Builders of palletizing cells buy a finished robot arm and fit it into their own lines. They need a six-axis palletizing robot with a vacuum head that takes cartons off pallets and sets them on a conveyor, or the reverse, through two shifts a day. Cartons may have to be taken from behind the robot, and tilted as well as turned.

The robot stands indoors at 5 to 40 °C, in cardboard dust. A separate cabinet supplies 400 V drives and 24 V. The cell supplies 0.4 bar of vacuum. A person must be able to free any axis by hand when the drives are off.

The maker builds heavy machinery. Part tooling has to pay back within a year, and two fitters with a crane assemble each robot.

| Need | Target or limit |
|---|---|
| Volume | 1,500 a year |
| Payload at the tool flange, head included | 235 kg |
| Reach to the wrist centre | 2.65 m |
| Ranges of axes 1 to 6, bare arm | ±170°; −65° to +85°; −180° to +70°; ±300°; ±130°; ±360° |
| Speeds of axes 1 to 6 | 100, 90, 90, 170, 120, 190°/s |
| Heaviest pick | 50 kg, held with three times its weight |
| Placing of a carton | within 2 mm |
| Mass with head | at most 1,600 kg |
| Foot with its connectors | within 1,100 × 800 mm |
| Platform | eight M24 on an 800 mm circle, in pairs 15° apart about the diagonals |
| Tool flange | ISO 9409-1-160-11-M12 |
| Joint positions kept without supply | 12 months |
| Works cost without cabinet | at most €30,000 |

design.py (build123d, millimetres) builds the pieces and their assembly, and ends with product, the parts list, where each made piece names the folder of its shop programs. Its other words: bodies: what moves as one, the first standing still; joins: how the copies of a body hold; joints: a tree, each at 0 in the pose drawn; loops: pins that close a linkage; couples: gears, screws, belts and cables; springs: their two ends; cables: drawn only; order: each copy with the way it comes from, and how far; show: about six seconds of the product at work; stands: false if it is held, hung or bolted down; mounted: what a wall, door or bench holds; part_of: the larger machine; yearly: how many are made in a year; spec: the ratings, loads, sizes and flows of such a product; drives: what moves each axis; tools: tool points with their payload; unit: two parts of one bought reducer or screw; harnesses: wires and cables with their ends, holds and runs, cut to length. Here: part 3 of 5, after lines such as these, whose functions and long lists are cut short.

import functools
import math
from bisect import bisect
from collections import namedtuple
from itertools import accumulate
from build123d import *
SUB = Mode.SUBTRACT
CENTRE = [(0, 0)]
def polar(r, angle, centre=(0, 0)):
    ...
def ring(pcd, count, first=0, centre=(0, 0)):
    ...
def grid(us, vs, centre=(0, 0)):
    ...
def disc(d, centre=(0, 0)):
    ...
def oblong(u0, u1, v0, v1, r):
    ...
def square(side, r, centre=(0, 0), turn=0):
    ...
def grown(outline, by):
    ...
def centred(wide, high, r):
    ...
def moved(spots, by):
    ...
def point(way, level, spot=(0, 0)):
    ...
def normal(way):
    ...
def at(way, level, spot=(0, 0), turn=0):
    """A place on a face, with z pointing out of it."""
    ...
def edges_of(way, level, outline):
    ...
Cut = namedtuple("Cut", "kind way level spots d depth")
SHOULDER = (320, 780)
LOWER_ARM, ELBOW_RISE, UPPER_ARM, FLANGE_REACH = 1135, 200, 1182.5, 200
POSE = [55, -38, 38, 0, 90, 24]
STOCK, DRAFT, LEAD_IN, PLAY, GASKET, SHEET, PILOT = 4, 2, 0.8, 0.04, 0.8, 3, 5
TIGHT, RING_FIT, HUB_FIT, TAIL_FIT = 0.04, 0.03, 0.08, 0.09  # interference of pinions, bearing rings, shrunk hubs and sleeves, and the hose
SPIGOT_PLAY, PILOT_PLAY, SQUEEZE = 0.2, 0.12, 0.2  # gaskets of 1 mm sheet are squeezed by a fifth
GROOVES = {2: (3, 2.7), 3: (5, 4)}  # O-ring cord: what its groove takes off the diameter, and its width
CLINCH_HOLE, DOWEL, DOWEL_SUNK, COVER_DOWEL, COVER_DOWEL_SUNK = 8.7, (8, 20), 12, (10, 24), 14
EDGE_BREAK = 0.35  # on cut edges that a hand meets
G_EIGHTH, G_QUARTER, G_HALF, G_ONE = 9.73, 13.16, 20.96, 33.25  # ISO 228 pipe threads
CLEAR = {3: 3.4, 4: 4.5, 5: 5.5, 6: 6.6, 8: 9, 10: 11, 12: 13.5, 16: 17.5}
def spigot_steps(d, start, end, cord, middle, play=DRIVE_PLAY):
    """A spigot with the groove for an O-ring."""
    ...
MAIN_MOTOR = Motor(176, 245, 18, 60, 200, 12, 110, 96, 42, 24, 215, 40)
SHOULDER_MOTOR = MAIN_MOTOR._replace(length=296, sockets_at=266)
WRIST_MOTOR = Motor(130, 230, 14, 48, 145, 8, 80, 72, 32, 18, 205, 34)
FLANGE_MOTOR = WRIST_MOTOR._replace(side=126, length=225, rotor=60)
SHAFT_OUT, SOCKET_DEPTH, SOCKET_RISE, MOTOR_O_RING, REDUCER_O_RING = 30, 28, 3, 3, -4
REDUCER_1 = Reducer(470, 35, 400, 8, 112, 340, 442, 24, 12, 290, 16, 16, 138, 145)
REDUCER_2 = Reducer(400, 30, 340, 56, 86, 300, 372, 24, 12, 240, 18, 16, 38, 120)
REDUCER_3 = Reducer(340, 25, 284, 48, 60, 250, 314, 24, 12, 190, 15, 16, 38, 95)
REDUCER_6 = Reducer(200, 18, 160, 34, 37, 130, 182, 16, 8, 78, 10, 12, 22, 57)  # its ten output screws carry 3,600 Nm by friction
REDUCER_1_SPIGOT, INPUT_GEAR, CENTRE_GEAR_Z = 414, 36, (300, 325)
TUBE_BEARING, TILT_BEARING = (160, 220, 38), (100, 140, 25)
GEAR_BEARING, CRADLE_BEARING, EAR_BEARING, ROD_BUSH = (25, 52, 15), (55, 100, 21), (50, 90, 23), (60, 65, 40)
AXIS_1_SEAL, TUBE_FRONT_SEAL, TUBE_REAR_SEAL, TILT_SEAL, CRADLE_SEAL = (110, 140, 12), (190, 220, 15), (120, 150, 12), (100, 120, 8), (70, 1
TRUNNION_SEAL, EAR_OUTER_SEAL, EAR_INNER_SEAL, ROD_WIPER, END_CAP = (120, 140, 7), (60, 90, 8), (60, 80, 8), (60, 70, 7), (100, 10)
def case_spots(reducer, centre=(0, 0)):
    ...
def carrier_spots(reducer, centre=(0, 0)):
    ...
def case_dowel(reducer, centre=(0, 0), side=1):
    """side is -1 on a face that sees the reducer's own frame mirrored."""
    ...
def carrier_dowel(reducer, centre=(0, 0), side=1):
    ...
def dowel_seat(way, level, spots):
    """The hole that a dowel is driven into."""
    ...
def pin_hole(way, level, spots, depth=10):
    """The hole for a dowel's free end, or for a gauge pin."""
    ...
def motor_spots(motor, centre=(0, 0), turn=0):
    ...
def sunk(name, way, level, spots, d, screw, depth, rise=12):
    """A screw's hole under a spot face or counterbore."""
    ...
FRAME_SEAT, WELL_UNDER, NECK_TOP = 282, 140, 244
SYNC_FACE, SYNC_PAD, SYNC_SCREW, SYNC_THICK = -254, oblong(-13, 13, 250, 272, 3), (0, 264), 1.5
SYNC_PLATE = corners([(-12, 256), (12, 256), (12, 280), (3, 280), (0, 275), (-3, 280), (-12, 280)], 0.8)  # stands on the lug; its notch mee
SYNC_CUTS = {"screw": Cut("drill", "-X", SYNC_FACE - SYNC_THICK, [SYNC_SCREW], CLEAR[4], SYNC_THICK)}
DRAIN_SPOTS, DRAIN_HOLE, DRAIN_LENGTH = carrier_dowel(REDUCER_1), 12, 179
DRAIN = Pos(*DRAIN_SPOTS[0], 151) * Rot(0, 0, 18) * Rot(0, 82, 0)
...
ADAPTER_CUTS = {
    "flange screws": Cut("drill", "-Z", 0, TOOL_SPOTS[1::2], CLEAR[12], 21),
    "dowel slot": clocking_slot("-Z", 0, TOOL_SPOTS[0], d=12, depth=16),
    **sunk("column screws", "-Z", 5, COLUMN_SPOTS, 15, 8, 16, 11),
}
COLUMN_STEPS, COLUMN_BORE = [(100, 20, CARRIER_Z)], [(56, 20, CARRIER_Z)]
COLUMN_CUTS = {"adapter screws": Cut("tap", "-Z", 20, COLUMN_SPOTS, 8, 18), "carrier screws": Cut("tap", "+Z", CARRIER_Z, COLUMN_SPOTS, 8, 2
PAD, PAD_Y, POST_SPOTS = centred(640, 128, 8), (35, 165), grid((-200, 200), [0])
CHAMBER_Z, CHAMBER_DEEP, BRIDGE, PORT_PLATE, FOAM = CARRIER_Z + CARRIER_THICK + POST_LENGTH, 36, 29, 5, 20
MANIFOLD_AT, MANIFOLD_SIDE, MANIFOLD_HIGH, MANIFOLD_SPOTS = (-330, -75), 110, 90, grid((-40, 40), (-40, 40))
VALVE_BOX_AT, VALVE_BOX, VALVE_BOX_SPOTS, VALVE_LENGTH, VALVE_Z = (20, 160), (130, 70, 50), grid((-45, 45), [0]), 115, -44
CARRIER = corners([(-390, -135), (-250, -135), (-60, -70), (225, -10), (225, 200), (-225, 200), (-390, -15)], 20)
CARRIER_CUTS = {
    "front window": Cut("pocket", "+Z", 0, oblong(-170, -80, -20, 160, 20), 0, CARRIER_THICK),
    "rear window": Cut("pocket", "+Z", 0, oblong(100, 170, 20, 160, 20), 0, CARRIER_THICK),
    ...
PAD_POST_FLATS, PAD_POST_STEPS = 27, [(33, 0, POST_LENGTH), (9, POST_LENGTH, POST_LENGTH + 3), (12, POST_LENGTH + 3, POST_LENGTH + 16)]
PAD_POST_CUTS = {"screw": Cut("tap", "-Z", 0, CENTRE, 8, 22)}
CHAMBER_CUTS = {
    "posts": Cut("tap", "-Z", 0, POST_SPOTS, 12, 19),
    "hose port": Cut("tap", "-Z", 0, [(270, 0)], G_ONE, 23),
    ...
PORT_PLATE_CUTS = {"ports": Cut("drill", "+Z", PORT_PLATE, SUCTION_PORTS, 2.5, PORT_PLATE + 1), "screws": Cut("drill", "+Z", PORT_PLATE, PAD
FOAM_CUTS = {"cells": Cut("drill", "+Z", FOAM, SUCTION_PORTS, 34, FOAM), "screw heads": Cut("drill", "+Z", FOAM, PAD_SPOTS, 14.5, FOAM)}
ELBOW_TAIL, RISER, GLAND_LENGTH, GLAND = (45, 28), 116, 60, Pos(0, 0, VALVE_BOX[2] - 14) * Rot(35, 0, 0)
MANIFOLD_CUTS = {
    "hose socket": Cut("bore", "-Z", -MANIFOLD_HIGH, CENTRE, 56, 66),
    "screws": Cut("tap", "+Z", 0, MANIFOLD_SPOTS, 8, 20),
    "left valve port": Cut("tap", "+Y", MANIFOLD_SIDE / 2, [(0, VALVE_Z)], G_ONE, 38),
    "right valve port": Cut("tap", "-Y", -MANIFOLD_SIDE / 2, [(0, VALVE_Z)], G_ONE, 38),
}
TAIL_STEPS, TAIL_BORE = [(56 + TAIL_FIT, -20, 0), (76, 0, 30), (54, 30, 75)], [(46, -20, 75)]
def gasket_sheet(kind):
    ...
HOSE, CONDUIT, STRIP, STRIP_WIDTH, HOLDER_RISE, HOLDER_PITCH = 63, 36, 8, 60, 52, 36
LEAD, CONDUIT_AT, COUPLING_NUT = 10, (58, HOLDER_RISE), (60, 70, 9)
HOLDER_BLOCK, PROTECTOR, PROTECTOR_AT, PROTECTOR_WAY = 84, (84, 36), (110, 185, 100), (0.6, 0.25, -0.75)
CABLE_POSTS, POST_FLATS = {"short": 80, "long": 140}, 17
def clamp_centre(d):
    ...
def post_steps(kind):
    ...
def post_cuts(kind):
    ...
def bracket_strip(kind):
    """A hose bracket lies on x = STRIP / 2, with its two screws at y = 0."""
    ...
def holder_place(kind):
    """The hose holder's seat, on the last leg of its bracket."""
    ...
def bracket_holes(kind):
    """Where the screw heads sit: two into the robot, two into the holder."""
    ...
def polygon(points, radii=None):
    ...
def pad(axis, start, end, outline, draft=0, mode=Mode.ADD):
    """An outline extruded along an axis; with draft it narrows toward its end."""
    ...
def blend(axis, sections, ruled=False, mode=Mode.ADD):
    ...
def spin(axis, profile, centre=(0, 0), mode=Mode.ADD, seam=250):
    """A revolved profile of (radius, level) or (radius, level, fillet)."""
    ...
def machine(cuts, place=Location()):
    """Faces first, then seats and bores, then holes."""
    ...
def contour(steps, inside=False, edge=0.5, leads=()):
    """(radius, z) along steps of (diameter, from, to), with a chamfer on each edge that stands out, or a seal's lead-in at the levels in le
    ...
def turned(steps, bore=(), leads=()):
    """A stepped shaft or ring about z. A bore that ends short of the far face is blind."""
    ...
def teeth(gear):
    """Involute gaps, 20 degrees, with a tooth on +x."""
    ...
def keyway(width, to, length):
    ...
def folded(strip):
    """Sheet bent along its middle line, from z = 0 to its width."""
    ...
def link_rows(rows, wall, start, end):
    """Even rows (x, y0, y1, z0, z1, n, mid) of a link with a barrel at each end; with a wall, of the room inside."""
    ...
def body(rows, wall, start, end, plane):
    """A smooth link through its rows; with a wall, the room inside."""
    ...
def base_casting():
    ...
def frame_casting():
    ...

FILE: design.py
@functools.cache
def lower_arm_casting():
    with BuildPart() as room:
        add(body(ARM_ROWS, ARM_WALL, **ARM_ENDS))
        pad("Y", RECESS_FLOOR - ARM_WALL, -150, grown(ELBOW_RECESS, ARM_WALL), mode=SUB)
    rows = [row for row in link_rows(ARM_ROWS, 0, ARM_ENDS["start"], ARM_ENDS["end"]) if 100 < row[0] < 940]
    with BuildSketch(Plane.XZ.offset(-FLANK_BAND[0])) as band:
        with BuildLine():
            rear, front = [Spline([(row[k] + side * BAND_RISE, row[0]) for row in rows]) for k, side in ((1, -1), (2, 1))]
            Line(rear @ 0, front @ 0)
            Line(rear @ 1, front @ 1)
        make_face()
    with BuildPart() as arm:
        add(body(ARM_ROWS, 0, **ARM_ENDS))
        extrude(band.sketch, FLANK_BAND[1] - FLANK_BAND[0], dir=(0, 1, 0))
        pad("X", -150, -170, ELBOW_BOSS, DRAFT)
        pad("Y", RECESS_FLOOR, -150, ELBOW_RECESS, mode=SUB)
        for side in (-1, 1):
            inner = BALANCER_Y + side * CRANK_GAP / 2
            pad("Y", inner + side, inner + side * CRANK_LUG, [(*CRANK_PIN, 54), (-70, -110, 30), (-120, 40, 30)])
        pad("Y", CRANK_FACE + 2, CRANK_FACE - STOCK, disc(92, CRANK_PIN))
        pad("Y", -200, DAMPER_LUG_FACES[0], DAMPER_LUG_2)
        pad("Y", -200, -142, DAMPER_WEB, DRAFT)
        pad("Y", -200, -142, REAR_BOSS, DRAFT)
        pad("Y", -250, DAMPER_LUG_FACES[1], DAMPER_LUG_3)
        for spot in ARM_BOSSES:
            pad("Y", -200, BOSS_FACE + STOCK, disc(40, spot), DRAFT)
        pad("Y", -380, ARM_HOSE_FACE - STOCK, oblong(-16, 36, 764, 836, 10), DRAFT)
        add(room.part, mode=SUB)
        pad("Y", -215, HUB_2_FACE + PILOT + STOCK, disc(350), DRAFT)
        pad("Y", -268, HUB_3_FACE + PILOT + STOCK, disc(296, ELBOW), DRAFT)
        pad("Y", CRANK_SEAT + 1, CRANK_SEAT - CRANK_GAP - 1, disc(EAR_ROOM, CRANK_PIN), mode=SUB)
        pad("Y", CRANK_SEAT + 2, CRANK_SEAT - STOCK, disc(EAR_INNER_SEAL[0] - 2, CRANK_PIN))
        for bevel in ARM_BEVELS:
            extrude(polygon([point("X", -300, spot) for spot in bevel]), 600, dir=(1, 0, 0), mode=SUB)
        for mouth, floor in zip(ARM_MOUTHS, (HUB_2_FLOOR, HUB_3_FLOOR)):
            pad("Y", floor - 2, -420, mouth[:1], mode=SUB)
            pad("Y", -300, -420, grown(mouth, 2), mode=SUB)
        for oval in ARM_OVALS:
            pad("Y", -240, -140, oval, mode=SUB)
    return arm.part


@functools.cache
def arm_housing_casting():
    with BuildPart() as room:
        spin("X", BARREL_ROOM, AXIS_4)
        pad("Y", -140, 140, grown(MOTOR_3_RELIEF, 11), mode=SUB)
        pad("X", -130, 130, disc(TUBE_BEARING[0] + 10, AXIS_4))
    with BuildPart() as housing:
        spin("X", BARREL, AXIS_4, seam=90)
        pad("Z", ELBOW_RISE + 80, HOUSING_TOP + STOCK, TOP_PAD)
        blend("Z", ELBOW_WEB)
        pad("Y", MOTOR_3_SEAT + STOCK, 140, MOTOR_3_RELIEF, mode=SUB)
        spin("Y", ELBOW_DRUM)
        pad("Y", -110, DAMPER_LUG_FACES[1] - DAMPER[0], ELBOW_STOP)
        pad("Y", GAUGE_LUG_FACE - 20, GAUGE_LUG_FACE, GAUGE_LUG)
        pad("X", TOP_LUG_FACE, TOP_LUG_FACE + 12, TOP_LUG)
        for outline in ELBOW_PADS:
            pad("Y", -105, ELBOW_PAD_FACE, outline, DRAFT)
        for spot in BARREL_BOSSES:
            pad("Y", 85, BARREL_BOSS_FACE, disc(28, spot), DRAFT)
        for name, root in (("side cable clamp", 110), ("rear cable clamp", 80)):
            pad(HOUSING_CUTS[name].way[1], root, HOUSING_CUTS[name].level, disc(30, HOUSING_CUTS[name].spots[0]), DRAFT)
        pad("Y", -104, ELBOW_FACE + 2, [(130, 20, 10), (*polar(214, 11), 10), (*polar(222, 35), 10), (*polar(214, 59), 10)])
        blend("X", [(CASE_4_FACE - STOCK, CASE_4), (MOTOR_4_SEAT - 19, grown(CASE_4, -1)), (MOTOR_4_SEAT - 9, grown(CASE_4, -10))], ruled=True)
        pad("X", MOTOR_4_SEAT - 20, MOTOR_4_SEAT + STOCK, square(134, 12, MOTOR_4))
        pad("X", CASE_4_FACE - 10, CASE_4_FACE + 10, grown(CASE_4, -CASE_LIP[0]), mode=SUB)
        pad("X", CASE_4_FACE + CASE_LIP[1], MOTOR_4_SEAT - GEAR_FLOOR, grown(CASE_4, -CASE_RIM), DRAFT, SUB)
        for spot in SHAFTS_4:
            pad("X", MOTOR_4_SEAT - 15, MOTOR_4_SEAT - 2, disc(80, spot))
        add(room.part, mode=SUB)
        pad("Y", ELBOW_FACE - 10, ELBOW_FACE + REDUCER_3.sunk + 1, disc(REDUCER_3.body - 2 * STOCK), DRAFT, SUB)
    return housing.part


@functools.cache
def arm_tube_casting():
    rear, front, nose = TUBE_STEPS[0][1] - STOCK, TUBE_NOSE[1][2] + STOCK, TUBE_NOSE[0]
    steps = list(dict.fromkeys((round(d / 2) + STOCK, z - STOCK) for d, *ends in TUBE_STEPS for z in ends))
    with BuildPart() as tube:
        spin("Z", [(0, rear), *steps[:-1], *TUBE_SKIN, (nose[0] / 2 + STOCK, nose[1] - 2), (nose[0] / 2 + STOCK, nose[2] + STOCK),
                   (WRIST_SPIGOT / 2 + STOCK, nose[2] + STOCK), (WRIST_SPIGOT / 2 + STOCK, front), (0, front)])
        pad("X", 60, HATCH_FACE + STOCK, HATCH, DRAFT)
        pad("X", 70, 100, TUBE_BOSS, DRAFT)
        pad("X", 101, 92, grown(TUBE_BOSS, -9), DRAFT, SUB)
        spin("Z", [(0, TUBE_ROOM[0][1]), *TUBE_ROOM, (0, TUBE_ROOM[-1][1])], mode=SUB)
        pad("X", 0, HATCH_FACE + 10, grown(HATCH, -20), mode=SUB)
    return tube.part


def dished_cover(axis, outline, face, back, lip, slope, rim, wall):
    """A cover with a straight lip and sloping sides, open toward its joint face."""
    out = math.copysign(1, back - face)
    blend(axis, [(face - out * STOCK, outline), (face + out * lip, grown(outline, -0.7)), (back - out * 5, grown(outline, 5 - slope)), (back, grown(outline, -slope - 2))], ruled=True)
    blend(axis, [(face - out * 2 * STOCK, grown(outline, -rim)), (back - out * wall, grown(outline, -max(rim + 4, slope + wall)))], ruled=True, mode=SUB)


@functools.cache
def gear_cover_4_casting():
    with BuildPart() as cover:
        dished_cover("X", CASE_4, CASE_4_FACE, COVER_4_BACK, COVER_LIP - 2, 24, CASE_RIM + 5, 9)
        pad("X", COVER_4_BACK + 4, COVER_4_BACK - 2 - STOCK, disc(GUARD_BOSS, AXIS_4), DRAFT)
        pad("X", COVER_4_BACK + 4, COVER_4_BACK + 22, disc(212, AXIS_4), DRAFT)
        for spot in SHAFTS_4:
            pad("X", COVER_4_BACK + 4, CLUSTER_4_END + 13, disc(88, spot), DRAFT)
        for spot in COVER_4_CUTS["equipment holes"].spots:
            pad("X", COVER_4_BACK + 4, COVER_4_BACK + 19, disc(20, spot), DRAFT)
        for spot in COVER_4_CUTS["oil plugs"].spots:
            pad("X", COVER_4_BACK + 4, COVER_4_BACK + 16, disc(40, spot), DRAFT)
        pad("X", COVER_4_BACK + 30, COVER_4_BACK - 10, disc(140, AXIS_4), DRAFT, SUB)
        pad("X", COVER_4_BACK + 16, COVER_4_BACK + 28, FILL_WAY, mode=SUB)
    return cover.part


@functools.cache
def gear_cover_5_casting():
    with BuildPart() as cover:
        dished_cover("Y", CASE_5, CASE_5_FACE, COVER_5_BACK, 7, 24, CASE_RIM + 4, 7)
        for spot in COVER_5_CUTS["gear bearing seats"].spots:
            pad("Y", COVER_5_BACK + 4, CLUSTER_5_END + 13, disc(86, spot), DRAFT)
        for (x, z), rim in zip(COVER_5_CUTS["oil plugs"].spots, (116, -383)):
            pad("Y", COVER_5_BACK + 4, COVER_5_BACK + 16, [(x, z, 19), (rim, z, 20)], DRAFT)
        for end in (WRIST_HOSE_FACE - STOCK, COVER_5_BACK + 24):
            pad("Y", COVER_5_BACK + 4, end, [(*spot, 16) for spot in WRIST_HOSE_SPOTS], DRAFT)
    return cover.part

@functools.cache
def wrist_cover_casting():
    with BuildPart() as nose_panel:
        extrude(polygon([point("Z", -120, spot) for spot in moved([(-60, WRIST_COVER_TOP), (-3, WRIST_COVER_TOP), *WRIST_COVER_NOSE[1:3], (-60, 200)], (0, -2))]), 240, dir=(0, 0, 1))
        pad("Y", CHEEK_FACE, 200, NOSE_PANEL, mode=Mode.INTERSECT)
    with BuildPart() as cover:
        blend("Y", [(WRIST_COVER_FACE - STOCK, CHEEK), (WRIST_COVER_FACE + 8, grown(CHEEK, -0.7)), (WRIST_COVER_TOP - 6, grown(CHEEK, -10)), (WRIST_COVER_TOP, grown(CHEEK, -24))], ruled=True)
        extrude(polygon([point("Z", -120, spot) for spot in WRIST_COVER_NOSE]), 240, dir=(0, 0, 1), mode=SUB)
        pad("Y", WRIST_COVER_TOP + 1, WRIST_COVER_TOP - 2, WRIST_COVER_PANEL, 30, SUB)
        add(nose_panel.part, mode=SUB)
        blend("Y", [(WRIST_COVER_FACE - 2 * STOCK, grown(CHEEK, -22)), (WRIST_COVER_FACE + 12, grown(CHEEK, -26)), (WRIST_COVER_TOP - 7, WRIST_COVER_ROOM)], ruled=True, mode=SUB)
        for spot in WRIST_COVER_CUTS["equipment holes"].spots + WRIST_COVER_CUTS["clip holes"].spots:
            pad("Y", WRIST_COVER_TOP - 5, WRIST_COVER_TOP - 13, disc(20, spot), DRAFT)
    return cover.part


@functools.cache
def wrist_housing_casting():
    with BuildPart() as wrist:
        blend("X", WRIST_BODY)
        pad("X", WRIST_BACK - STOCK, WRIST_BACK + 28, disc(WRIST_FLANGE))
        blend("Y", [(CASE_5_FACE - STOCK, CASE_5), (-128, grown(CASE_5, -2)), (-FORK_HALF, [(0, 0, 100), (CASE_5[1][0], 0, 60)])], ruled=True)
        blend("Y", [(CHEEK_FACE + STOCK, CHEEK), (122, grown(CHEEK, -1)), (FORK_HALF, grown(CHEEK, -18))], ruled=True)
        pad("Y", CASE_5_FACE - 10, CASE_5_FACE + 10, grown(CASE_5, -CASE_LIP[0]), mode=SUB)
        pad("Y", CASE_5_FACE + CASE_LIP[1], MOTOR_5_SEAT - GEAR_FLOOR, grown(CASE_5, -CASE_RIM), 1.5, SUB)
        pad("Y", -141, SUMP_FLOOR, CASE_5_SUMP, DRAFT, SUB)
        pad("Y", SUMP_FLOOR + 1, TILT_BOSS - STOCK, disc(166))
        for spot in SHAFTS_5:
            pad("Y", SUMP_FLOOR + 1, MOTOR_5_SEAT - GEAR_FLOOR, disc(86, spot), DRAFT)
        pad("Y", -150, 160, disc(TILT_SEAL[1] - 2 * STOCK), mode=SUB)
        for start, end in ((-CUP_FLOOR - STOCK, -150), (CUP_FLOOR + STOCK, 160)):
            pad("Y", start, end, disc(TILT_BEARING[1] - 2 * STOCK), mode=SUB)
        pad("Y", 96, 160, WRIST_WINDOW, mode=SUB)
        pad("Y", 116, 160, WRIST_CHANNEL, mode=SUB)
        pad("Y", 112, CHEEK_FACE + STOCK, [(*LOOP_CLAMP, 10), (LOOP_CLAMP[0], 84, 10)], DRAFT)
        for spot in PLUG_BRACKET_SPOTS:
            pad("Y", 112, PLUG_BRACKET_SEAT + 3, disc(22, spot), DRAFT)
        pad("Z", 85, GREASE_FACE, disc(16, GREASE_IN), DRAFT)
        pad("Z", -95, -GREASE_FACE - STOCK, disc(15, GREASE_OUT), DRAFT)
        pad("Y", MOTOR_5_SEAT + STOCK, 110, MOTOR_5_ROOM, mode=SUB)
        blend("X", WRIST_ROOM, mode=SUB)
        pad("X", WRIST_BACK - 10, -440, disc(WRIST_SPIGOT - 14), mode=SUB)
    return wrist.part


@functools.cache
def tilt_housing_casting():
    with BuildPart() as tilt:
        for side in (-1, 1):
            pad("Y", side * TILT_GAP, side * TILT_HALF, TILT_CHEEK, DRAFT)
        spin("X", [(0, -80), (130, -80), (130, 30), (TILT_HALF - 1, 124), (0, 124)], mode=Mode.INTERSECT, seam=90)
        spin("X", [(0, MOTOR_6_SEAT - STOCK), (94, MOTOR_6_SEAT - STOCK, 8), (TILT_HALF + 1, 95, 30), (TILT_HALF + 1, TILT_FRONT + STOCK), (0, TILT_FRONT + STOCK)], seam=90)
        pad("X", TILT_FRONT + 10, TILT_FRONT - REDUCER_6.sunk - 2, disc(REDUCER_6.body - 2 * STOCK), mode=SUB)
        pad("X", 50, 110, disc(FLANGE_MOTOR.spigot - 2 * STOCK), mode=SUB)
        pad("Y", TILT_GAP - 1, TUNNEL_ROOF, LEAD_TUNNEL, mode=SUB)
    return tilt.part


@functools.cache
def balancer_barrel_casting():
    with BuildPart() as barrel:
        spin("Z", BALANCER_SKIN, seam=0)
        blend("Z", [(BALANCER_BACK - STOCK, BALANCER_LID), (BALANCER_BACK + 34, BALANCER_LID), (BALANCER_BACK + 52, grown(BALANCER_LID, -30))], ruled=True)
        pad("Y", -JOURNAL_END, JOURNAL_END, disc(CRADLE_SEAL[0] + 2 * STOCK))
        pad("Y", -SEAL_TRACK - 2, SEAL_TRACK + 2, disc(98))
        pad("Y", -7, 7, BALANCER_EYE)
        pad("Y", -8, 8, disc(20, (-190, 40)), mode=SUB)
        spin("Z", BALANCER_ROOM, mode=SUB)
        for (outer, _), (_, inner) in zip(SPRING_TRACKS, SPRING_TRACKS[1:]):
            spin("Z", [(inner, SPRING_SEAT + 1), (inner + 0.3, SPRING_SEAT - TRACK_DEPTH), (outer - 0.3, SPRING_SEAT - TRACK_DEPTH), (outer, SPRING_SEAT + 1)])
    return barrel.part


@functools.cache
def cradle_casting(side):
    face = BALANCER_Y + side * CRADLE_HALF
    with BuildPart() as arm:
        if side > 0:
            blend("Y", [(face + 2, LEFT_CRADLE), (face + 50, grown(LEFT_CRADLE, -2)), (face + CRADLE_THICK - 2, grown(LEFT_CRADLE, -9))], ruled=True)
        else:
            blend("Z", RIGHT_CRADLE)
        spin("Y", [(0, face - side * STOCK), (63, face - side * STOCK), (63, face + side * CRADLE_THICK, 6), (0, face + side * CRADLE_THICK)], TRUNNION)
        pad("Z", CRADLE_SEAT - STOCK, CRADLE_SEAT + CRADLE_SOLE + 2, cradle_pad(side))
        pad("Y", face - side * 10, face + side * 70, disc(CRADLE_BEARING[1] - 10, TRUNNION), mode=SUB)
    return arm.part


def link_ear_casting():
    with BuildPart() as ear:
        pad("Z", -EAR_WIDTH / 2, EAR_WIDTH / 2, EAR)
        fillet(ear.edges().filter_by(Plane.XY), 3)
        pad("X", 2 - EAR_NECK, -EAR_NECK - STOCK, centred(44, 38, 4))
        pad("Z", -EAR_WIDTH, EAR_WIDTH, disc(EAR_CUTS["shoulder"].d - 2 * STOCK), mode=SUB)
    return ear.part


# ================================================================ Made pieces
def machined(casting, cuts):
    with BuildPart() as piece:
        add(casting)
        machine(cuts)
    return piece.part


def make_base():
    with BuildPart() as base:
        add(base_casting())
        machine(BASE_CUTS)
        machine(DRAIN_CUTS, DRAIN)
    return base.part


def make_frame():
    return machined(frame_casting(), FRAME_CUTS)


def make_lower_arm():
    return machined(lower_arm_casting(), ARM_CUTS)


def make_arm_housing():
    return machined(arm_housing_casting(), HOUSING_CUTS)


def make_gear_cover_4():
    return machined(gear_cover_4_casting(), COVER_4_CUTS)


def make_gear_cover_5():
    return machined(gear_cover_5_casting(), COVER_5_CUTS)


def make_wrist_cover():
    return machined(wrist_cover_casting(), WRIST_COVER_CUTS)


def make_wrist_housing():
    return machined(wrist_housing_casting(), WRIST_CUTS)


def make_tilt_housing():
    return machined(tilt_housing_casting(), TILT_CUTS)


def make_balancer_barrel():
    return machined(balancer_barrel_casting(), BALANCER_CUTS)


def make_left_cradle_arm():
    return machined(cradle_casting(1), cradle_cuts(1))


def make_right_cradle_arm():
    return machined(cradle_casting(-1), cradle_cuts(-1))


def turned_tube():
    rear, front = TUBE_STEPS[0][1], TUBE_NOSE[1][2]
    neck = TUBE_SKIN[-1][0] + 5
    with BuildPart() as tube:
        add(arm_tube_casting())
        spin("Z", [(0, rear - 10), (0, rear), *contour(TUBE_STEPS + [(220, TUBE_STEPS[-1][2], 300)], leads=TUBE_LEADS)[:-3], (130, TUBE_STEPS[-1][2]), (130, rear - 10)], mode=SUB)
        spin("Z", [(0, front + 10), (130, front + 10), (130, TUBE_NOSE[0][1] - 6), (neck, TUBE_NOSE[0][1] - 6), (neck, TUBE_NOSE[0][1]),
                   *contour(TUBE_NOSE), (0, front)], mode=SUB)
    return tube.part


def make_arm_tube():
    return machined(turned_tube(), TUBE_CUTS)


def turned_piece(steps, bore=(), cuts=None, gear=None, leads=()):
    with BuildPart() as piece:
        turned(steps, bore, leads)
        if gear:
            teeth(gear)
        machine(cuts or {})
    return piece.part


def keyed_wheel(steps, bore, gear, key, to):
    with BuildPart() as wheel:
        turned(steps, bore)
        keyway(key[0], to, bore[0][2])
        teeth(gear)
    return wheel.part


def hexagon_post(flats, steps, cuts):
    with BuildPart() as post:
        turned(steps)
        hexagon(flats, steps[0][1], steps[-1][2], Mode.INTERSECT)
        machine(cuts)
    return post.part


def flat_piece(axis, level, thick, outline, cuts, brushed=""):
    with BuildPart() as piece:
        pad(axis, level, level + thick, outline)
        machine(cuts)
        for side in brushed:
            break_edges(side + axis)
    return piece.part


def break_edges(way):
    """Chamfer the outline and the windows of the outermost face."""
    face = faces().sort_by(Axis((0, 0, 0), normal(way)))[-1]
    chamfer([edge for wire in face.wires() if wire.length > 150 for edge in wire.edges()], EDGE_BREAK)


def bent_piece(strip, cuts):
    with BuildPart() as piece:
        folded(strip)
        machine(cuts)
    return piece.part


def hose_bracket(kind):
    with BuildPart() as bracket:
        folded(bracket_strip(kind))
        for way in ("-Z", "+Z"):
            break_edges(way)
        with Locations(sum(bracket_holes(kind), [])):
            Hole(CLEAR[8] / 2, STRIP)
    return bracket.part


def coil_spring(kind):
    outside, wire, _ = SPRINGS[kind]
    with BuildPart() as spring:
        with BuildSketch():
            Circle(outside / 2)
            Circle(outside / 2 - wire, mode=SUB)
        extrude(amount=SPRING_FITTED)
    return spring.part


def bare_board(size, spots, pegs=()):
    with BuildPart() as board:
        with BuildSketch():
            Rectangle(*size)
            with Locations(spots):
                Circle(1.6, mode=SUB)
            if pegs:
                with Locations(pegs):
                    Circle(1.5, mode=SUB)
        extrude(amount=BOARD_THICK)
    return board.part


def make_cluster_wheel():
    return keyed_wheel(CLUSTER_WHEEL_STEPS, CLUSTER_WHEEL_BORE, CLUSTER_WHEEL, CLUSTER_KEY, CLUSTER_KEYWAY)


def make_lay_wheel():
    return keyed_wheel(LAY_WHEEL_STEPS, LAY_WHEEL_BORE, LAY_WHEEL, LAY_KEY, LAY_KEYWAY)


def make_wheel_4():
    return turned_piece(WHEEL_4_STEPS, WHEEL_4_BORE, WHEEL_4_CUTS, WHEEL_4)


def make_protection_tube():
    return turned_piece(TUBE_1, TUBE_1_BORE, TUBE_1_CUTS, leads=TUBE_1_LEADS)


def make_stop_pin():
    return turned_piece(STOP_PIN)


def make_connector_box():
    return bent_piece(BOX, BOX_CUTS)


def make_box_lid():
    return flat_piece("Z", LID_UNDER, SHEET, BOX_LID, BOX_LID_CUTS, brushed="+-")


def make_box_floor():
    return flat_piece("Z", BOX_BOTTOM - SHEET, SHEET, BOX_FLOOR, {}, brushed="-")


def make_box_rim():
    return flat_piece("Z", BOX_TOP, SHEET, BOX_FLOOR, RIM_CUTS, brushed="+")


def make_lid_gasket():
    return flat_piece(*gasket_sheet("lid"))


def make_plate_gasket():
    return flat_piece(*gasket_sheet("plate"))


def make_sync_plate():
    return flat_piece("X", SYNC_FACE - SYNC_THICK, SYNC_THICK, SYNC_PLATE, SYNC_CUTS)


def make_cable_bracket():
    return bent_piece(CABLE_BRACKET, CABLE_BRACKET_CUTS)


def make_plug_bracket():
    return bent_piece(PLUG_BRACKET, PLUG_BRACKET_CUTS)


def make_lead_carrier():
    return flat_piece("Z", 0, LEAD_CARRIER_THICK, LEAD_CARRIER, LEAD_CARRIER_CUTS)


def make_button_mat():
    with BuildPart() as mat:
        pad("Z", 0, GASKET + SQUEEZE, BUTTON_GUARD)
        for spot in BUTTON_SPOTS:
            pad("Z", GASKET + SQUEEZE, BUTTON_KEY[1], disc(BUTTON_KEY[0], spot), 5)
        fillet(mat.edges().group_by(Axis.Z)[-1], 1.5)
        with Locations(BRAKE_BOARD_SPOTS):
            Hole(CLEAR[3] / 2)
    return mat.part


def make_connector_plate():
    return flat_piece("X", PLATE_FACE, PLATE_THICK, PLATE, PLATE_CUTS, brushed="+-")


def make_blanking_plate():
    return flat_piece("Z", 0, SHEET, BLANK, BLANK_CUTS)


def make_pocket_cover():
    return flat_piece("Y", COVER_FACE - SHEET, SHEET, POCKET, POCKET_COVER_CUTS)


def make_button_guard():
    return flat_piece("Z", 0, GUARD_THICK, BUTTON_GUARD, BUTTON_GUARD_CUTS)


def make_tube_hatch():
    return flat_piece("X", HATCH_FACE, SHEET, HATCH, HATCH_CUTS)


def make_pocket_gasket():
    return flat_piece(*gasket_sheet("pocket"))


def make_wrist_gasket():
    return flat_piece(*gasket_sheet("wrist"))


def make_chamber_gasket():
    return flat_piece(*gasket_sheet("chamber"))


def make_trunnion_shim():
    return flat_piece("Z", 0, SHIM_THICK, SHIM, SHIM_CUTS)


def make_tube_shim():
    return flat_piece("Z", 0, SHIM_THICK, TUBE_SHIM, TUBE_SHIM_CUTS)


def make_measurement_board():
    return bare_board(BOARD_SIZE, BOARD_SPOTS, BOARD_PEGS)


def make_brake_release_board():
    return bare_board(BRAKE_BOARD, BRAKE_BOARD_SPOTS)


def make_motor_pinion():
    return turned_piece(MOTOR_PINION_STEPS, gear=MOTOR_PINION)


def make_cluster_shaft():
    return turned_piece(CLUSTER_STEPS, cuts=CLUSTER_CUTS, gear=CLUSTER_PINION)


def make_lay_shaft():
    return turned_piece(LAY_STEPS, cuts=LAY_CUTS, gear=LAY_PINION)


def make_wheel_5():
    return turned_piece(WHEEL_5_STEPS, WHEEL_5_BORE, WHEEL_5_CUTS, WHEEL_5, WHEEL_5_LEADS)


def make_cable_guard():
    return turned_piece(GUARD_STEPS, GUARD_BORE, GUARD_CUTS)


def make_hollow_trunnion():
    return turned_piece(TRUNNION_STEPS, TRUNNION_BORE, TRUNNION_CUTS, leads=TRUNNION_LEADS)


def make_turning_disc():
    return turned_piece(DISC_STEPS, DISC_BORE, DISC_CUTS)


def make_balancer_lid():
    return flat_piece("Z", 0, LID_THICK, BALANCER_LID, BALANCER_LID_CUTS, brushed="+-")


def make_balancer_cap():
    return turned_piece(CAP_STEPS, CAP_BORE, CAP_CUTS)


def make_rod_guide():
    return turned_piece(GUIDE_STEPS, GUIDE_BORE, GUIDE_CUTS)


def make_piston():
    return flat_piece("Z", -PISTON_THICK, PISTON_THICK, PISTON, PISTON_CUTS)


def make_piston_rod():
    return turned_piece(ROD_STEPS)


def make_link_ear():
    return machined(link_ear_casting(), EAR_CUTS)


def make_crank_pin():
    return turned_piece(PIN_STEPS, cuts=PIN_CUTS)


def make_ear_spacer():
    return turned_piece(SPACER_STEPS, SPACER_BORE)


def make_outer_spring():
    return coil_spring("outer")


def make_middle_spring():
    return coil_spring("middle")


def make_inner_spring():
    return coil_spring("inner")


def make_short_cable_post():
    return hexagon_post(POST_FLATS, post_steps("short"), post_cuts("short"))


def make_long_cable_post():
    return hexagon_post(POST_FLATS, post_steps("long"), post_cuts("long"))


def make_frame_hose_bracket():
    return hose_bracket("frame")


def make_arm_hose_bracket():
    return hose_bracket("arm")


def make_housing_hose_bracket():
    return hose_bracket("housing")


def make_wrist_hose_bracket():
    return hose_bracket("wrist")


def make_head_adapter():
    return turned_piece(ADAPTER_STEPS, ADAPTER_BORE, ADAPTER_CUTS)


def make_head_column():
    return turned_piece(COLUMN_STEPS, COLUMN_BORE, COLUMN_CUTS)


def make_carrier_plate():
    return flat_piece("Z", 0, CARRIER_THICK, CARRIER, CARRIER_CUTS, brushed="+-")

def make_pad_post():
    return hexagon_post(PAD_POST_FLATS, PAD_POST_STEPS, PAD_POST_CUTS)


def make_vacuum_chamber():
    return flat_piece("Z", 0, CHAMBER_DEEP, PAD, CHAMBER_CUTS)


def make_port_plate():
    return flat_piece("Z", 0, PORT_PLATE, PAD, PORT_PLATE_CUTS, brushed="+-")


def make_foam_pad():
    return flat_piece("Z", 0, FOAM, PAD, FOAM_CUTS)


def make_hose_tail():
    return turned_piece(TAIL_STEPS, TAIL_BORE)


def make_manifold():
    with BuildPart() as manifold:
        Box(MANIFOLD_SIDE, MANIFOLD_SIDE, MANIFOLD_HIGH, align=(Align.CENTER, Align.CENTER, Align.MAX))
        machine(MANIFOLD_CUTS)
    return manifold.part


# ================================================================ Bought pieces
def motor_levels(motor):
    """Where the stator, brake and resolver lie behind the flange."""
    wall = motor.cap - motor.length
    return (wall + 42, -32), (wall, wall + 36), (wall - 30, wall - 10)


def make_motor_housing(motor):
    stator, brake, resolver = motor_levels(motor)
    room, half = motor.side * 0.41, motor.side / 2
    with BuildPart() as corner:
        pad("Z", -motor.flange, -motor.length - 1, [(*polar(r, 45), motor.screw + 1 + k * 8) for k, r in enumerate((motor.pcd / 2, motor.pcd / 2 + 24))])
        with Locations([(half, side * (half * 0.3 + 5 * k), (brake[0] - motor.flange) / 2) for side in (-1, 1) for k in range(3)]):
            Box(8, 2.5, -brake[0] - motor.flange - 24)
    with BuildPart() as seams:
        for level in (8 - motor.length, brake[0] - 6):
            pad("Z", level, level + 1, square(motor.side + 2, 15))
            pad("Z", level, level + 1, square(motor.side - 2, 13), mode=SUB)
    with BuildPart() as cover_screw:
        turned([(7, -2, 4)])
        hexagon(3, 1.5, 4, SUB)
    with BuildPart() as housing:
        pad("Z", 0, -motor.flange, square(motor.side, 14))
        pad("Z", -motor.flange, brake[0], square(motor.side - 3, 14))
        blend("Z", [(brake[0], square(motor.side, 14)), (5 - motor.length, square(motor.side, 14)), (2 - motor.length, square(motor.side - 6, 11))], ruled=True)
        with PolarLocations(0, 4):
            add(corner.part, mode=SUB)
        turned(spigot_steps(motor.spigot, 0, 6, 2, MOTOR_O_RING))
        add(seams.part, mode=SUB)
        with Locations([at("-Z", 2 - motor.length, polar(half * 0.96, 90 * k + a)) for k in range(4) for a in (-24, 24)]):
            add(cover_screw.part)
        if motor == FLANGE_MOTOR:
            pad("X", half - 3, LEAD_6_RISE + 12, oblong(-18, 18, LEAD_6_GLAND[1] - 38, LEAD_6_GLAND[1], 5))
            pad("Z", *LEAD_6_GLAND[1:], disc(LEAD_6_GLAND[0], (LEAD_6_RISE, 0)))
        else:
            pad("X", half - 3, half + SOCKET_RISE, [(side * motor.sockets_apart / 2, -motor.sockets_at, 18) for side in (-1, 1)])
        spin("Z", [(0, 7), (motor.shaft / 2 + PLAY, 7), (motor.shaft / 2 + PLAY, stator[1]), (room, stator[1]), (room, brake[0]), (10 + PLAY, brake[0]),
                   (10 + PLAY, resolver[1]), (28, resolver[1]), (28, resolver[0]), (0, resolver[0])], mode=SUB)
        machine({"screws": Cut("drill", "+Z", 0, motor_spots(motor), CLEAR[motor.screw], motor.flange)})
    return housing.part


def make_motor_stator(motor):
    (start, end), outside = motor_levels(motor)[0], motor.side * 0.82
    return turned_piece([(outside - 10, start, start + 16), (outside, start + 16, end - 16), (outside - 10, end - 16, end)], [(motor.rotor + 1.5, start, end)])


def make_motor_brake(motor):
    return turned_piece([(motor.side * 0.82, *motor_levels(motor)[1])], [(21, *motor_levels(motor)[1])])


def make_motor_resolver(motor):
    return turned_piece([(56, *motor_levels(motor)[2])], [(21, *motor_levels(motor)[2])])


def make_motor_rotor(motor):
    stator, brake, resolver = motor_levels(motor)
    with BuildPart() as rotor:
        turned([(20, resolver[0] + 1, brake[1] + 0.2), (30, brake[1] + 0.2, stator[0] + 16), (motor.rotor, stator[0] + 16, stator[1] - 16),
                (motor.shaft + 10, stator[1] - 16, stator[1] - 0.2), (motor.shaft, stator[1] - 0.2, SHAFT_OUT)])
        machine({"socket": Cut("bore", "+Z", SHAFT_OUT, CENTRE, motor.socket, SOCKET_DEPTH)})
    return rotor.part


def reducer_sizes(reducer):
    """Bore of the case, core of the carrier, and the levels of the two main bearings."""
    wide = round(reducer.body * 0.06)
    return round(reducer.body * 0.92), round(reducer.body * 0.8), [(6 - reducer.sunk, 6 - reducer.sunk + wide), (reducer.face - 14 - wide, reducer.face - 14)]


def reducer_spigot(reducer):
    return REDUCER_1_SPIGOT if reducer == REDUCER_1 else reducer.body


def make_reducer_case(reducer):
    bore, core, (rear, front) = reducer_sizes(reducer)
    spigot, end = reducer_spigot(reducer), reducer.face - 8
    with BuildPart() as case:
        turned([*spigot_steps(spigot, -reducer.sunk, 0, 3, REDUCER_O_RING), (reducer.flange, 0, reducer.thick), (reducer.body, reducer.thick, end)],
               [(bore, -reducer.sunk, rear[1]), (bore - 8, rear[1], front[0]), (bore, *front), (reducer.carrier + 0.4, front[1], end)])
        machine({"screws": Cut("drill", "+Z", reducer.thick, case_spots(reducer), CLEAR[reducer.screw], reducer.thick),
                 "pin holes": pin_hole("+Z", reducer.thick, case_dowel(reducer) + case_dowel(reducer, side=-1), reducer.thick)})
        if reducer == REDUCER_1:
            machine({"heads": Cut("drill", "+Z", reducer.thick, case_spots(reducer), 20, 13)})
    return case.part


def make_reducer_carrier(reducer):
    bore, core, (rear, front) = reducer_sizes(reducer)
    middle = (rear[1] + front[0]) / 2
    hollow = [(reducer.bore, -reducer.sunk, 30), (reducer.bore + 14, 30, 40), (reducer.bore, 40, reducer.face)]
    with BuildPart() as carrier:
        turned([(core + 8, -reducer.sunk, rear[0] - PLAY), (core, rear[0] - PLAY, rear[1] + PLAY), (bore - 9, rear[1] + PLAY, middle - 1), (core, middle - 1, middle + 1),
                (bore - 9, middle + 1, front[0] - PLAY), (core, front[0] - PLAY, front[1] - PLAY), (min(core, reducer.carrier) - 2, front[1] - PLAY, front[1] + 2), (reducer.carrier - PLAY, front[1] + 2, reducer.face)],
               hollow if reducer == REDUCER_1 else [(reducer.bore, -reducer.sunk, 4)])
        machine({"output screws": Cut("drill", "+Z", reducer.face, carrier_spots(reducer), reducer.out_screw, 2 * reducer.out_screw),
                 "pin hole": dowel_seat("+Z", reducer.face, carrier_dowel(reducer))})
        if reducer == REDUCER_1:
            machine({"oil hole": Cut("drill", "+Z", reducer.face, carrier_dowel(reducer, side=-1), DRAIN_HOLE, reducer.face + reducer.sunk)})
    return carrier.part


def make_main_bearing(reducer):
    bore, core, ((start, end), _) = reducer_sizes(reducer)
    return turned_piece([(bore, 0, end - start)], [(core + 2 * PLAY, 0, end - start)])


def make_input_gear(motor, d, length):
    return turned_piece([(motor.socket + TIGHT, 1 - SOCKET_DEPTH, 0), (d, 0, length)])


def make_centre_gear():
    top, under = (FRAME_SEAT - z for z in CENTRE_GEAR_Z[::-1])
    sleeve = REDUCER_1.bore - 2 * PLAY
    return turned_piece([(2 * MOTOR_1_RADIUS - INPUT_GEAR - 1, top, under), (sleeve, under, 30.1), (sleeve + 13, 30.1, 39.9), (sleeve, 39.9, 70)], [(AXIS_1_SEAL[0] + 6, top, 70)])


def race(size):
    """The raceway's diameter at each face; tapered rollers run on a cone."""
    bore, outside, _ = size
    return [bore + (outside - bore) * f for f in ((0.5, 0.72) if size in (TUBE_BEARING, TILT_BEARING) else (0.5, 0.5))]


def raceway(size, gap):
    (back, front), wide = race(size), size[2]
    crown = [(back / 2 + gap + rise, wide * f) for rise, f in ((0, 0.25), (2, 0.4), (2, 0.6), (0, 0.75))] * (back == front)
    return [(back / 2 + gap, 0), *crown, (front / 2 + gap, wide)]


def make_outer_ring(size):
    with BuildPart() as outer:
        spin("Z", contour([(size[1], 0, size[2])]) + raceway(size, PLAY / 2)[::-1])
    return outer.part


def make_inner_ring(size):
    with BuildPart() as inner:
        spin("Z", raceway(size, -PLAY / 2) + contour([(size[0], 0, size[2])], True)[::-1])
    return inner.part


def make_plain_ring(bore, outside, wide):
    with BuildPart() as plain:
        spin("Z", [(bore / 2, 0), (outside / 2, 0), (outside / 2, wide), (bore / 2, wide)])
    return plain.part


def make_lip_seal(size):
    r, outside, w = size[0] / 2, size[1] / 2, size[2]
    with BuildPart() as seal:
        spin("Z", [(r + 2, 0), (outside, 0), (outside, w), (outside - 3, w), (outside - 3, 3), (r + 4, 3), (r + 4, w - 1), (r + 2, w - 1), (r, w - 3), (r + 2, 3)])
    return seal.part


def make_rod_wiper():
    r, outside, w = ROD_WIPER[0] / 2, ROD_WIPER[1] / 2, ROD_WIPER[2]
    with BuildPart() as wiper:
        spin("Z", [(r + 1.5, 0), (outside, 0), (outside, w), (r + 2.5, w), (r + 0.8, w + 3), (r - PLAY, w + 3), (r + 1.5, w - 2)])
    return wiper.part


def make_circlip():
    with BuildPart() as clip:
        add(make_plain_ring(*CIRCLIP))
        keyway(12, CIRCLIP[1], CIRCLIP[2])
        with Locations([polar((CIRCLIP[0] + EAR_BEARING[1]) / 4, angle) for angle in (-13, 13)]):
            Hole(1.5)
    return clip.part


def make_grease_nipple():
    with BuildPart() as nipple:
        turned([(6, -6, 0)])
        hexagon(7, 0, 3)
        spin("Z", [(0, 1), (2.5, 3), (0, 3)], mode=SUB)
    return nipple.part


def make_trunnion_grommet():
    return turned_piece([TRUNNION_GROMMET], cuts={"lead": Cut("drill", "+Z", TRUNNION_GROMMET[2], [GROMMET_HOLE], LEAD_6, 11)})


def make_o_ring(spigot, cord):
    """An O-ring in a spigot's groove, squeezed by a sixth to a quarter."""
    with BuildPart() as seal:
        Torus((spigot - GROOVES[cord][0] + cord) / 2, cord / 2)
    return seal.part


def make_cover_o_ring(groove):
    """An O-ring laid into the groove round a cover, squeezed by a quarter."""
    path = Wire(edges_of(groove.way, groove.level - groove.depth + CORD / 2, groove.spots))
    with BuildPart() as seal:
        with BuildSketch(Plane(path @ 0, z_dir=path % 0)):
            Circle(CORD / 2)
        sweep(path=path)
    return seal.part


def hexagon(across, start, end, mode=Mode.ADD):
    extrude(polygon([(*spot, start) for spot in ring(across / math.cos(math.pi / 6), 6)]), end - start, dir=(0, 0, 1), mode=mode)


@functools.cache
def make_screw(size):
    """ISO 4762."""
    d, length = map(int, size[1:].split("x"))
    head, key = {3: (5.5, 2.5), 4: (7, 3), 6: (10, 5), 8: (13, 6), 10: (16, 8), 12: (18, 10), 16: (24, 14)}[d]
    with BuildPart() as screw:
        spin("Z", [(0, -length), (d / 2 - 0.5, -length), (d / 2, 0.5 - length), (d / 2, 0), (head / 2, 0), (head / 2, 0.9 * d), (head / 2 - 0.09 * d, d), (0, d)])
        hexagon(key, 0.45 * d, d, SUB)
    return screw.part


def make_foot_bolt():
    with BuildPart() as bolt:
        turned([(24, -100, 0)])
        hexagon(36, 0, 15)
    return bolt.part


def make_set_screw():
    with BuildPart() as screw:
        turned([(10, -30, 0)])
        hexagon(5, -5, 0, SUB)
    return screw.part


def make_oil_plug(d, collar, high, key):
    with BuildPart() as plug:
        turned([(d, -12, 0), (collar, 0, high)])
        hexagon(key, -3, high, SUB)
    return plug.part


def make_socket_cap():
    with BuildPart() as cap:
        turned([(20, -8, 4), (16, 4, 12), (22, 12, 24)])
        hexagon(24, 0, 4)
    return cap.part


def make_thin_nut(d, across, high):
    with BuildPart() as nut:
        hexagon(across, 0, high)
        Hole(d / 2)
    return nut.part


def make_clinch_nut():
    with BuildPart() as nut:
        spin("Z", [(3, -0.9), (CLINCH_HOLE / 2, -0.9), (CLINCH_HOLE / 2, 0), (5.5, 0), (5.5, 4), (3, 4)])
    return nut.part


def make_cable_gland():
    with BuildPart() as gland:
        spin("Z", [(0, -8), (10, -8), (10, 10), (11.5, 10), (11.5, 26, 5), (0, 26)])
        hexagon(24, 0, 4)
        hexagon(24, 9, 18)
        Hole(LEAD / 2)
    return gland.part


def make_key(wide, high, long):
    with BuildPart() as key:
        with BuildSketch():
            SlotOverall(long, wide, rotation=90)
        extrude(amount=high)
    return key.part


def make_damper():
    with BuildPart() as damper:
        blend("Z", [(0, centred(*DAMPER[:2], 7)), (DAMPER_PLATE, centred(*DAMPER[:2], 7)), (DAMPER[2], grown(centred(*DAMPER[:2], 7), -2))], ruled=True)
        machine(sunk("screw", "+Z", DAMPER_PLATE, CENTRE, 15, 8, DAMPER_PLATE, DAMPER[2] - DAMPER_PLATE))
    return damper.part


def make_standoff(length, stud):
    with BuildPart() as standoff:
        hexagon(5.5, 0, length)
        machine({"thread": Cut("drill", "+Z", length, CENTRE, 3, 8 if stud else length)})
        if stud:
            pad("Z", 0, -stud, disc(3))
    return standoff.part


def make_power_socket():
    with BuildPart() as socket:
        pad("Z", 0, 4, centred(46, 118, 5))
        pad("Z", -14, 28, grown(POWER_HOLE, -0.5))
        pad("Z", 10, 28, grown(POWER_HOLE, -2.6), mode=SUB)
        with Locations([(x, y, 20) for x, y in grid((-20, 20), (-28, 28))]):
            Box(8, 12, 10)
        machine({"screws": Cut("drill", "+Z", 4, POWER_SPOTS, CLEAR[4], 4)})
    return socket.part


def make_signal_socket():
    with BuildPart() as socket:
        pad("Z", 0, 4, square(38, 4))
        pad("Z", -12, 22, disc(SIGNAL_HOLE - 1))
        machine({"mouth": Cut("drill", "+Z", 22, CENTRE, 19, 12), "screws": Cut("drill", "+Z", 4, SIGNAL_SPOTS, CLEAR[4], 4)})
    return socket.part


def make_battery():
    with BuildPart() as battery:
        pad("Z", 0, 4, centred(60, 66, 4))
        pad("Z", 0, -BATTERY[2], centred(*BATTERY[:2], 3))
        machine({"screws": Cut("drill", "+Z", 4, BATTERY_SPOTS, CLEAR[3], 4)})
    return battery.part


def make_cable_clamp(d):
    with BuildPart() as clamp:
        pad("Z", 0, 3, oblong(-8, 8, -8, clamp_centre(d)[0], 3))
        pad("X", -10, 10, disc(d + 7, clamp_centre(d)))
        pad("X", -10, 10, disc(d, clamp_centre(d)), mode=SUB)
        Hole(CLEAR[6] / 2)
    return clamp.part


def make_hose_holder(twin=False):
    with BuildPart() as holder:
        pad("Z", 0, 16, centred(STRIP_WIDTH - 4, 50, 5))
        pad("X", -20, 20, square(HOLDER_BLOCK, 4, (0, HOLDER_RISE)))
        if twin:
            pad("X", -20, 20, [(*CONDUIT_AT, CONDUIT / 2 + 8), (0, HOLDER_RISE, HOSE / 2)])
            pad("X", -21, 21, disc(CONDUIT, CONDUIT_AT), mode=SUB)
        pad("X", -21, 21, disc(HOSE, (0, HOLDER_RISE)), mode=SUB)
        machine({"screws": Cut("drill", "-Z", 0, ring(HOLDER_PITCH, 2), 8, 14)})
    return holder.part


def make_valve_body():
    with BuildPart() as valve:
        spin("Z", [(0, -16), (G_ONE / 2, -16), (G_ONE / 2, 0), (20, 0), (20, 26), (32, 40, 8), (32, 76, 8), (20, 90), (20, VALVE_LENGTH), (0, VALVE_LENGTH)])
        hexagon(42, 0, 18)
        hexagon(42, VALVE_LENGTH - 20, VALVE_LENGTH)
        pad("Y", 0, 34, square(54, 10, (0, 58)))
        machine({"outlet": Cut("drill", "+Z", VALVE_LENGTH, CENTRE, G_ONE, 19), "passage": Cut("drill", "+Z", VALVE_LENGTH, CENTRE, 24, VALVE_LENGTH + 16)})
    return valve.part


def make_valve_coil():
    with BuildPart() as coil:
        pad("Y", 34, 76, square(42, 6, (0, 58)))
        pad("Y", 76, 82, disc(16, (0, 58)))
    return coil.part


def make_hose_elbow():
    with BuildPart() as elbow:
        spin("Z", [(0, -14), (G_ONE / 2, -14), (G_ONE / 2, 0), (18, 0), (18, 46, 14), (0, 46)])
        hexagon(38, 0, 10)
        pad("X", 0, ELBOW_TAIL[0], disc(30, (0, ELBOW_TAIL[1])))
        pad("Z", -14, 38, disc(23), mode=SUB)
        pad("X", 0, ELBOW_TAIL[0], disc(19, (0, ELBOW_TAIL[1])), mode=SUB)
    return elbow.part


def make_riser():
    with BuildPart() as riser:
        turned([(G_ONE, -14, 0), (36, 0, RISER - 22), (40, RISER - 22, RISER)], [(24, -14, RISER - 18), (G_ONE, RISER - 18, RISER)])
    return riser.part


def make_vacuum_switch():
    with BuildPart() as switch:
        pad("Z", -8, 0, disc(G_EIGHTH))
        hexagon(14, 0, 8)
        pad("Z", 8, 38, square(30, 3))
        pad("X", -14, -16, oblong(-11, 11, 20, 34, 1), mode=SUB)
    return switch.part


def make_valve_box():
    with BuildPart() as box:
        pad("Z", 0, VALVE_BOX[2], centred(*VALVE_BOX[:2], 6))
        with Locations(GLAND):
            Cone(28, 22, GLAND_LENGTH, align=(Align.CENTER, Align.CENTER, Align.MIN))
        machine({"screws": Cut("drill", "-Z", 0, VALVE_BOX_SPOTS, 8, 16)})
    return box.part


# ================================================================ Where the links stand
PLATFORM = 48  # the top of the site's platform, into which the foot bolts go this far
BASE = Pos(0, 0, PLATFORM) * Rot(0, 0, -90 - POSE[0])
FRAME = BASE * Rot(0, 0, POSE[0])
ARM = FRAME * Pos(point("Y", 0, SHOULDER)) * Rot(0, POSE[1], 0)
HOUSING = ARM * Pos(point("Y", 0, ELBOW)) * Rot(0, POSE[2], 0)
ROLL = HOUSING * Pos(0, 0, ELBOW_RISE) * Rot(POSE[3], 0, 0)
TUBE = ROLL * at("+X", 0)
WRIST = ROLL * Pos(UPPER_ARM, 0, 0)
TILT = WRIST * Rot(0, POSE[4], 0)
TOOL = TILT * Pos(FLANGE_REACH, 0, 0) * Rot(0, 90, 0) * Rot(0, 0, POSE[5])


def crank_pin(angle):
    return polar(CRANK, CRANK_ANGLE - angle, SHOULDER)


ROD_REACH = math.dist(TRUNNION, crank_pin(POSE[1]))
ROD_RISE = math.degrees(math.asin((crank_pin(POSE[1])[1] - TRUNNION[1]) / ROD_REACH))
BALANCER = FRAME * Pos(point("Y", BALANCER_Y, TRUNNION)) * Rot(0, 90 - ROD_RISE, 0)
PISTON_Z = ROD_REACH - EAR_NECK - ROD_LENGTH - TRACK_DEPTH
PISTON_PLACE = BALANCER * Pos(0, 0, PISTON_Z + TRACK_DEPTH)
SPRING_FITTED = SPRING_SEAT - PISTON_Z
EAR_PLACE = BALANCER * at("-Y", 0, (0, ROD_REACH), 90)
CHAMBERS, CARRIER_PLACE, MANIFOLD = [TOOL * Pos(0, y, CHAMBER_Z) for y in PAD_Y], TOOL * Pos(0, 0, CARRIER_Z), TOOL * Pos(*MANIFOLD_AT, CARRIER_Z)
TUBE_1_PLACE = BASE * Pos(0, 0, WELL_UNDER + 2)
BOX_PLACE, TRUNNION_PLACE = BASE * Pos(0, 0, BOX_BOTTOM), TILT * at("+Y", TRUNNION_FOOT)
LEAD_CARRIER_PLACE, PLUG_BRACKET_PLACE = TRUNNION_PLACE * at("+Z", TRUNNION_LENGTH, turn=LEAD_CARRIER_TURN), WRIST * Pos(0, PLUG_BRACKET_SEAT, PLUG_BRACKET_LOW)
BALANCER_LID_PLACE = BALANCER * at("-Z", BALANCER_BACK, turn=180)
CRANK_PIN_PLACE, GUARD_PLACE = ARM * at("-Y", CRANK_FACE, CRANK_PIN), HOUSING * at("-X", COVER_4_BACK - 2, AXIS_4)
BOARD_PLACE = FRAME * at("+Y", POCKET_FLOOR + STANDOFF, BOARD_AT, 180)
BRAKE_BOARD_PLACE = FRAME * at("+Y", COVER_FACE - SHEET - BRAKE_STANDOFF - BOARD_THICK, BUTTONS_AT, 180)
BATTERY_PLACE, VALVE_BOX_PLACE = FRAME * at("+Y", COVER_FACE, BATTERY_AT), CARRIER_PLACE * at("-Z", 0, VALVE_BOX_AT)

# Axis: name and copy of the motor, its size, its place (z along the shaft, x toward the sockets), the link that carries it
Drive = namedtuple("Drive", "name copy size place link")
MOTORS = {
    1: Drive("Main motor", 1, MAIN_MOTOR, FRAME * at("-Z", MOTOR_1_SEAT, MOTOR_1, 90 - MOTOR_1_ANGLE), "frame"),
    2: Drive("Shoulder motor", 1, SHOULDER_MOTOR, FRAME * at("-Y", MOTOR_2_SEAT, SHOULDER, 180), "frame"),
    3: Drive("Main motor", 2, MAIN_MOTOR, HOUSING * at("-Y", MOTOR_3_SEAT), "arm housing"),
    4: Drive("Wrist motor", 1, WRIST_MOTOR, HOUSING * at("-X", MOTOR_4_SEAT, MOTOR_4, 90), "arm housing"),
    5: Drive("Wrist motor", 2, WRIST_MOTOR, WRIST * at("-Y", MOTOR_5_SEAT, MOTOR_5, 180), "upper arm"),
    6: Drive("Flange motor", 1, FLANGE_MOTOR, TILT * at("+X", MOTOR_6_SEAT), "tilt housing"),
}
REDUCERS = {1: FRAME * at("-Z", FRAME_SEAT), 2: FRAME * at("-Y", SHOULDER_FACE, SHOULDER), 3: HOUSING * at("-Y", ELBOW_FACE), 6: TILT * at("+X", TILT_FRONT)}
CARRIERS = {1: BASE * at("-Z", FRAME_SEAT), 2: ARM * at("-Y", SHOULDER_FACE), 3: ARM * at("-Y", ELBOW_FACE, ELBOW), 6: TOOL * Pos(0, 0, TILT_FRONT - FLANGE_REACH)}
REDUCER_SIZES = {1: REDUCER_1, 2: REDUCER_2, 3: REDUCER_3, 6: REDUCER_6}
INPUT_GEARS = {1: (MAIN_MOTOR, INPUT_GEAR, MOTOR_1_SEAT - SHAFT_OUT - CENTRE_GEAR_Z[0]), 2: (SHOULDER_MOTOR, INPUT_GEAR, MOTOR_2_SEAT - SHAFT_OUT - SHOULDER_FACE),
               3: (MAIN_MOTOR, INPUT_GEAR, MOTOR_3_SEAT - SHAFT_OUT - ELBOW_FACE), 6: (FLANGE_MOTOR, REDUCER_6.bore - 2, TILT_FRONT - SHAFT_OUT - MOTOR_6_SEAT)}
SHAFT_ENDS = {k: motor.place * Pos(0, 0, SHAFT_OUT) for k, motor in MOTORS.items()}


def geared(k, link, way, face, spots, turn):
    """The places of an axis's cluster shaft, lay shaft and motor pinion, each turned into mesh. turn: that of the output wheel."""
    places, hand = [], -1 if way == "-X" else 1
    for (wheel, driver), angle, spot, start in zip(STAGES[k], STAGE_ANGLES[k], spots, (SHAFT_START, SHAFT_START, SHAFT_OUT)):
        turn = hand * angle + 180 + (180 - (turn - hand * angle) * wheel.teeth) / driver.teeth
        places.append(link * at(way, face - start, spot, turn % 360))
    return places


TRAINS = {4: geared(4, HOUSING, "-X", MOTOR_4_SEAT, [*SHAFTS_4, MOTOR_4], -POSE[3]), 5: geared(5, WRIST, "-Y", MOTOR_5_SEAT, [*SHAFTS_5, MOTOR_5], -POSE[4])}
CLUSTERS, LAY_SHAFTS, MOTOR_PINIONS = zip(*TRAINS.values())
GEAR_BEARINGS = [shaft * Pos(0, 0, z) for places in TRAINS.values() for shaft in places[:2] for z in (0, FAR_JOURNAL)]
FRONT_BEARING, REAR_BEARING = ROLL * at("+X", FRONT_BEARING_X), ROLL * at("-X", REAR_BEARING_X + TUBE_BEARING[2])
TILT_BEARINGS = [WRIST * at("-Y", -CUP_FLOOR), WRIST * at("+Y", CUP_FLOOR)]
EAR_BEARING_PLACE = EAR_PLACE * Pos(0, 0, -EAR_BEARING[2] / 2)
VALVES = [MANIFOLD * at(way, side * MANIFOLD_SIDE / 2, (0, VALVE_Z), turn) for way, side, turn in (("+Y", 1, 0), ("-Y", -1, 180))]
RISERS = [chamber * at("-Z", 0, CHAMBER_CUTS["hose port"].spots[0]) for chamber in CHAMBERS]
ELBOWS = ([valve * at("+Z", VALVE_LENGTH, turn=turn) for valve, turn in zip(VALVES, (0, 180))]
          + [riser * at("+Z", RISER, turn=turn) for riser, turn in zip(RISERS, (135, 160))])


def on_trunnions(level):
    return [BALANCER * at("+Y", level), BALANCER * at("-Y", -level)]


def seats(place, cut, rise=0):
    """The places at the mouths of a cut's holes, or so far above them."""
    return [place * at(cut.way, cut.level, spot) * Pos(0, 0, rise) for spot in cut.spots]


def key_place(cut):
    return at(cut.way, cut.level, (0, (cut.spots[0][1] + cut.spots[1][1]) / 2))


def bracket_place(link, cut, heading):
    middle = sum((point(cut.way, cut.level, spot) for spot in cut.spots), Vector()) / 2 + normal(cut.way) * STRIP / 2
    return link * Location(Plane(middle, x_dir=-normal(cut.way), z_dir=normal(heading).cross(normal(cut.way)))) * Pos(0, 0, -STRIP_WIDTH / 2)


BRACKET_PLACES = {"frame": bracket_place(FRAME, FRAME_CUTS["hose bracket screws"], "-Y"), "arm": bracket_place(ARM, ARM_CUTS["hose bracket screws"], "+X"),
                  "housing": bracket_place(HOUSING, HOUSING_CUTS["hose bracket screws"], "-Y"), "wrist": bracket_place(WRIST, COVER_5_CUTS["hose bracket screws"], "+Z")}
BRACKET_LINKS = {"frame": "frame", "arm": "lower arm", "housing": "arm housing", "wrist": "upper arm"}
HOLDERS = [place * holder_place(kind) for kind, place in BRACKET_PLACES.items()]
COUPLING_PLACE = HOLDERS[0] * at("-X", 0, (0, HOLDER_RISE))
# Plugs and dowels: link and place, and for a dowel the piece that it is driven into
OIL_PLUGS = [(link, spot) for link, place, cuts in (
    ("base", BASE * DRAIN, [DRAIN_CUTS["drain plug"]]), ("frame", FRAME, [FRAME_CUTS[name] for name in ("shoulder oil plugs", "ring oil plug", "fill plug", "vent plug")]),
    ("arm housing", HOUSING, [HOUSING_CUTS["oil plugs"], COVER_4_CUTS["oil plugs"]]), ("upper arm", WRIST, [COVER_5_CUTS["oil plugs"]])) for cut in cuts for spot in seats(place, cut)]
SMALL_PLUGS = seats(TILT, TILT_CUTS["fill plug"]) + seats(TILT, TILT_CUTS["drain plug"])
CLOCKING_DOWELS = [("frame", spot, "Frame") for spot in seats(FRAME, FRAME_CUTS["cradle dowels"], -DOWEL_SUNK)]
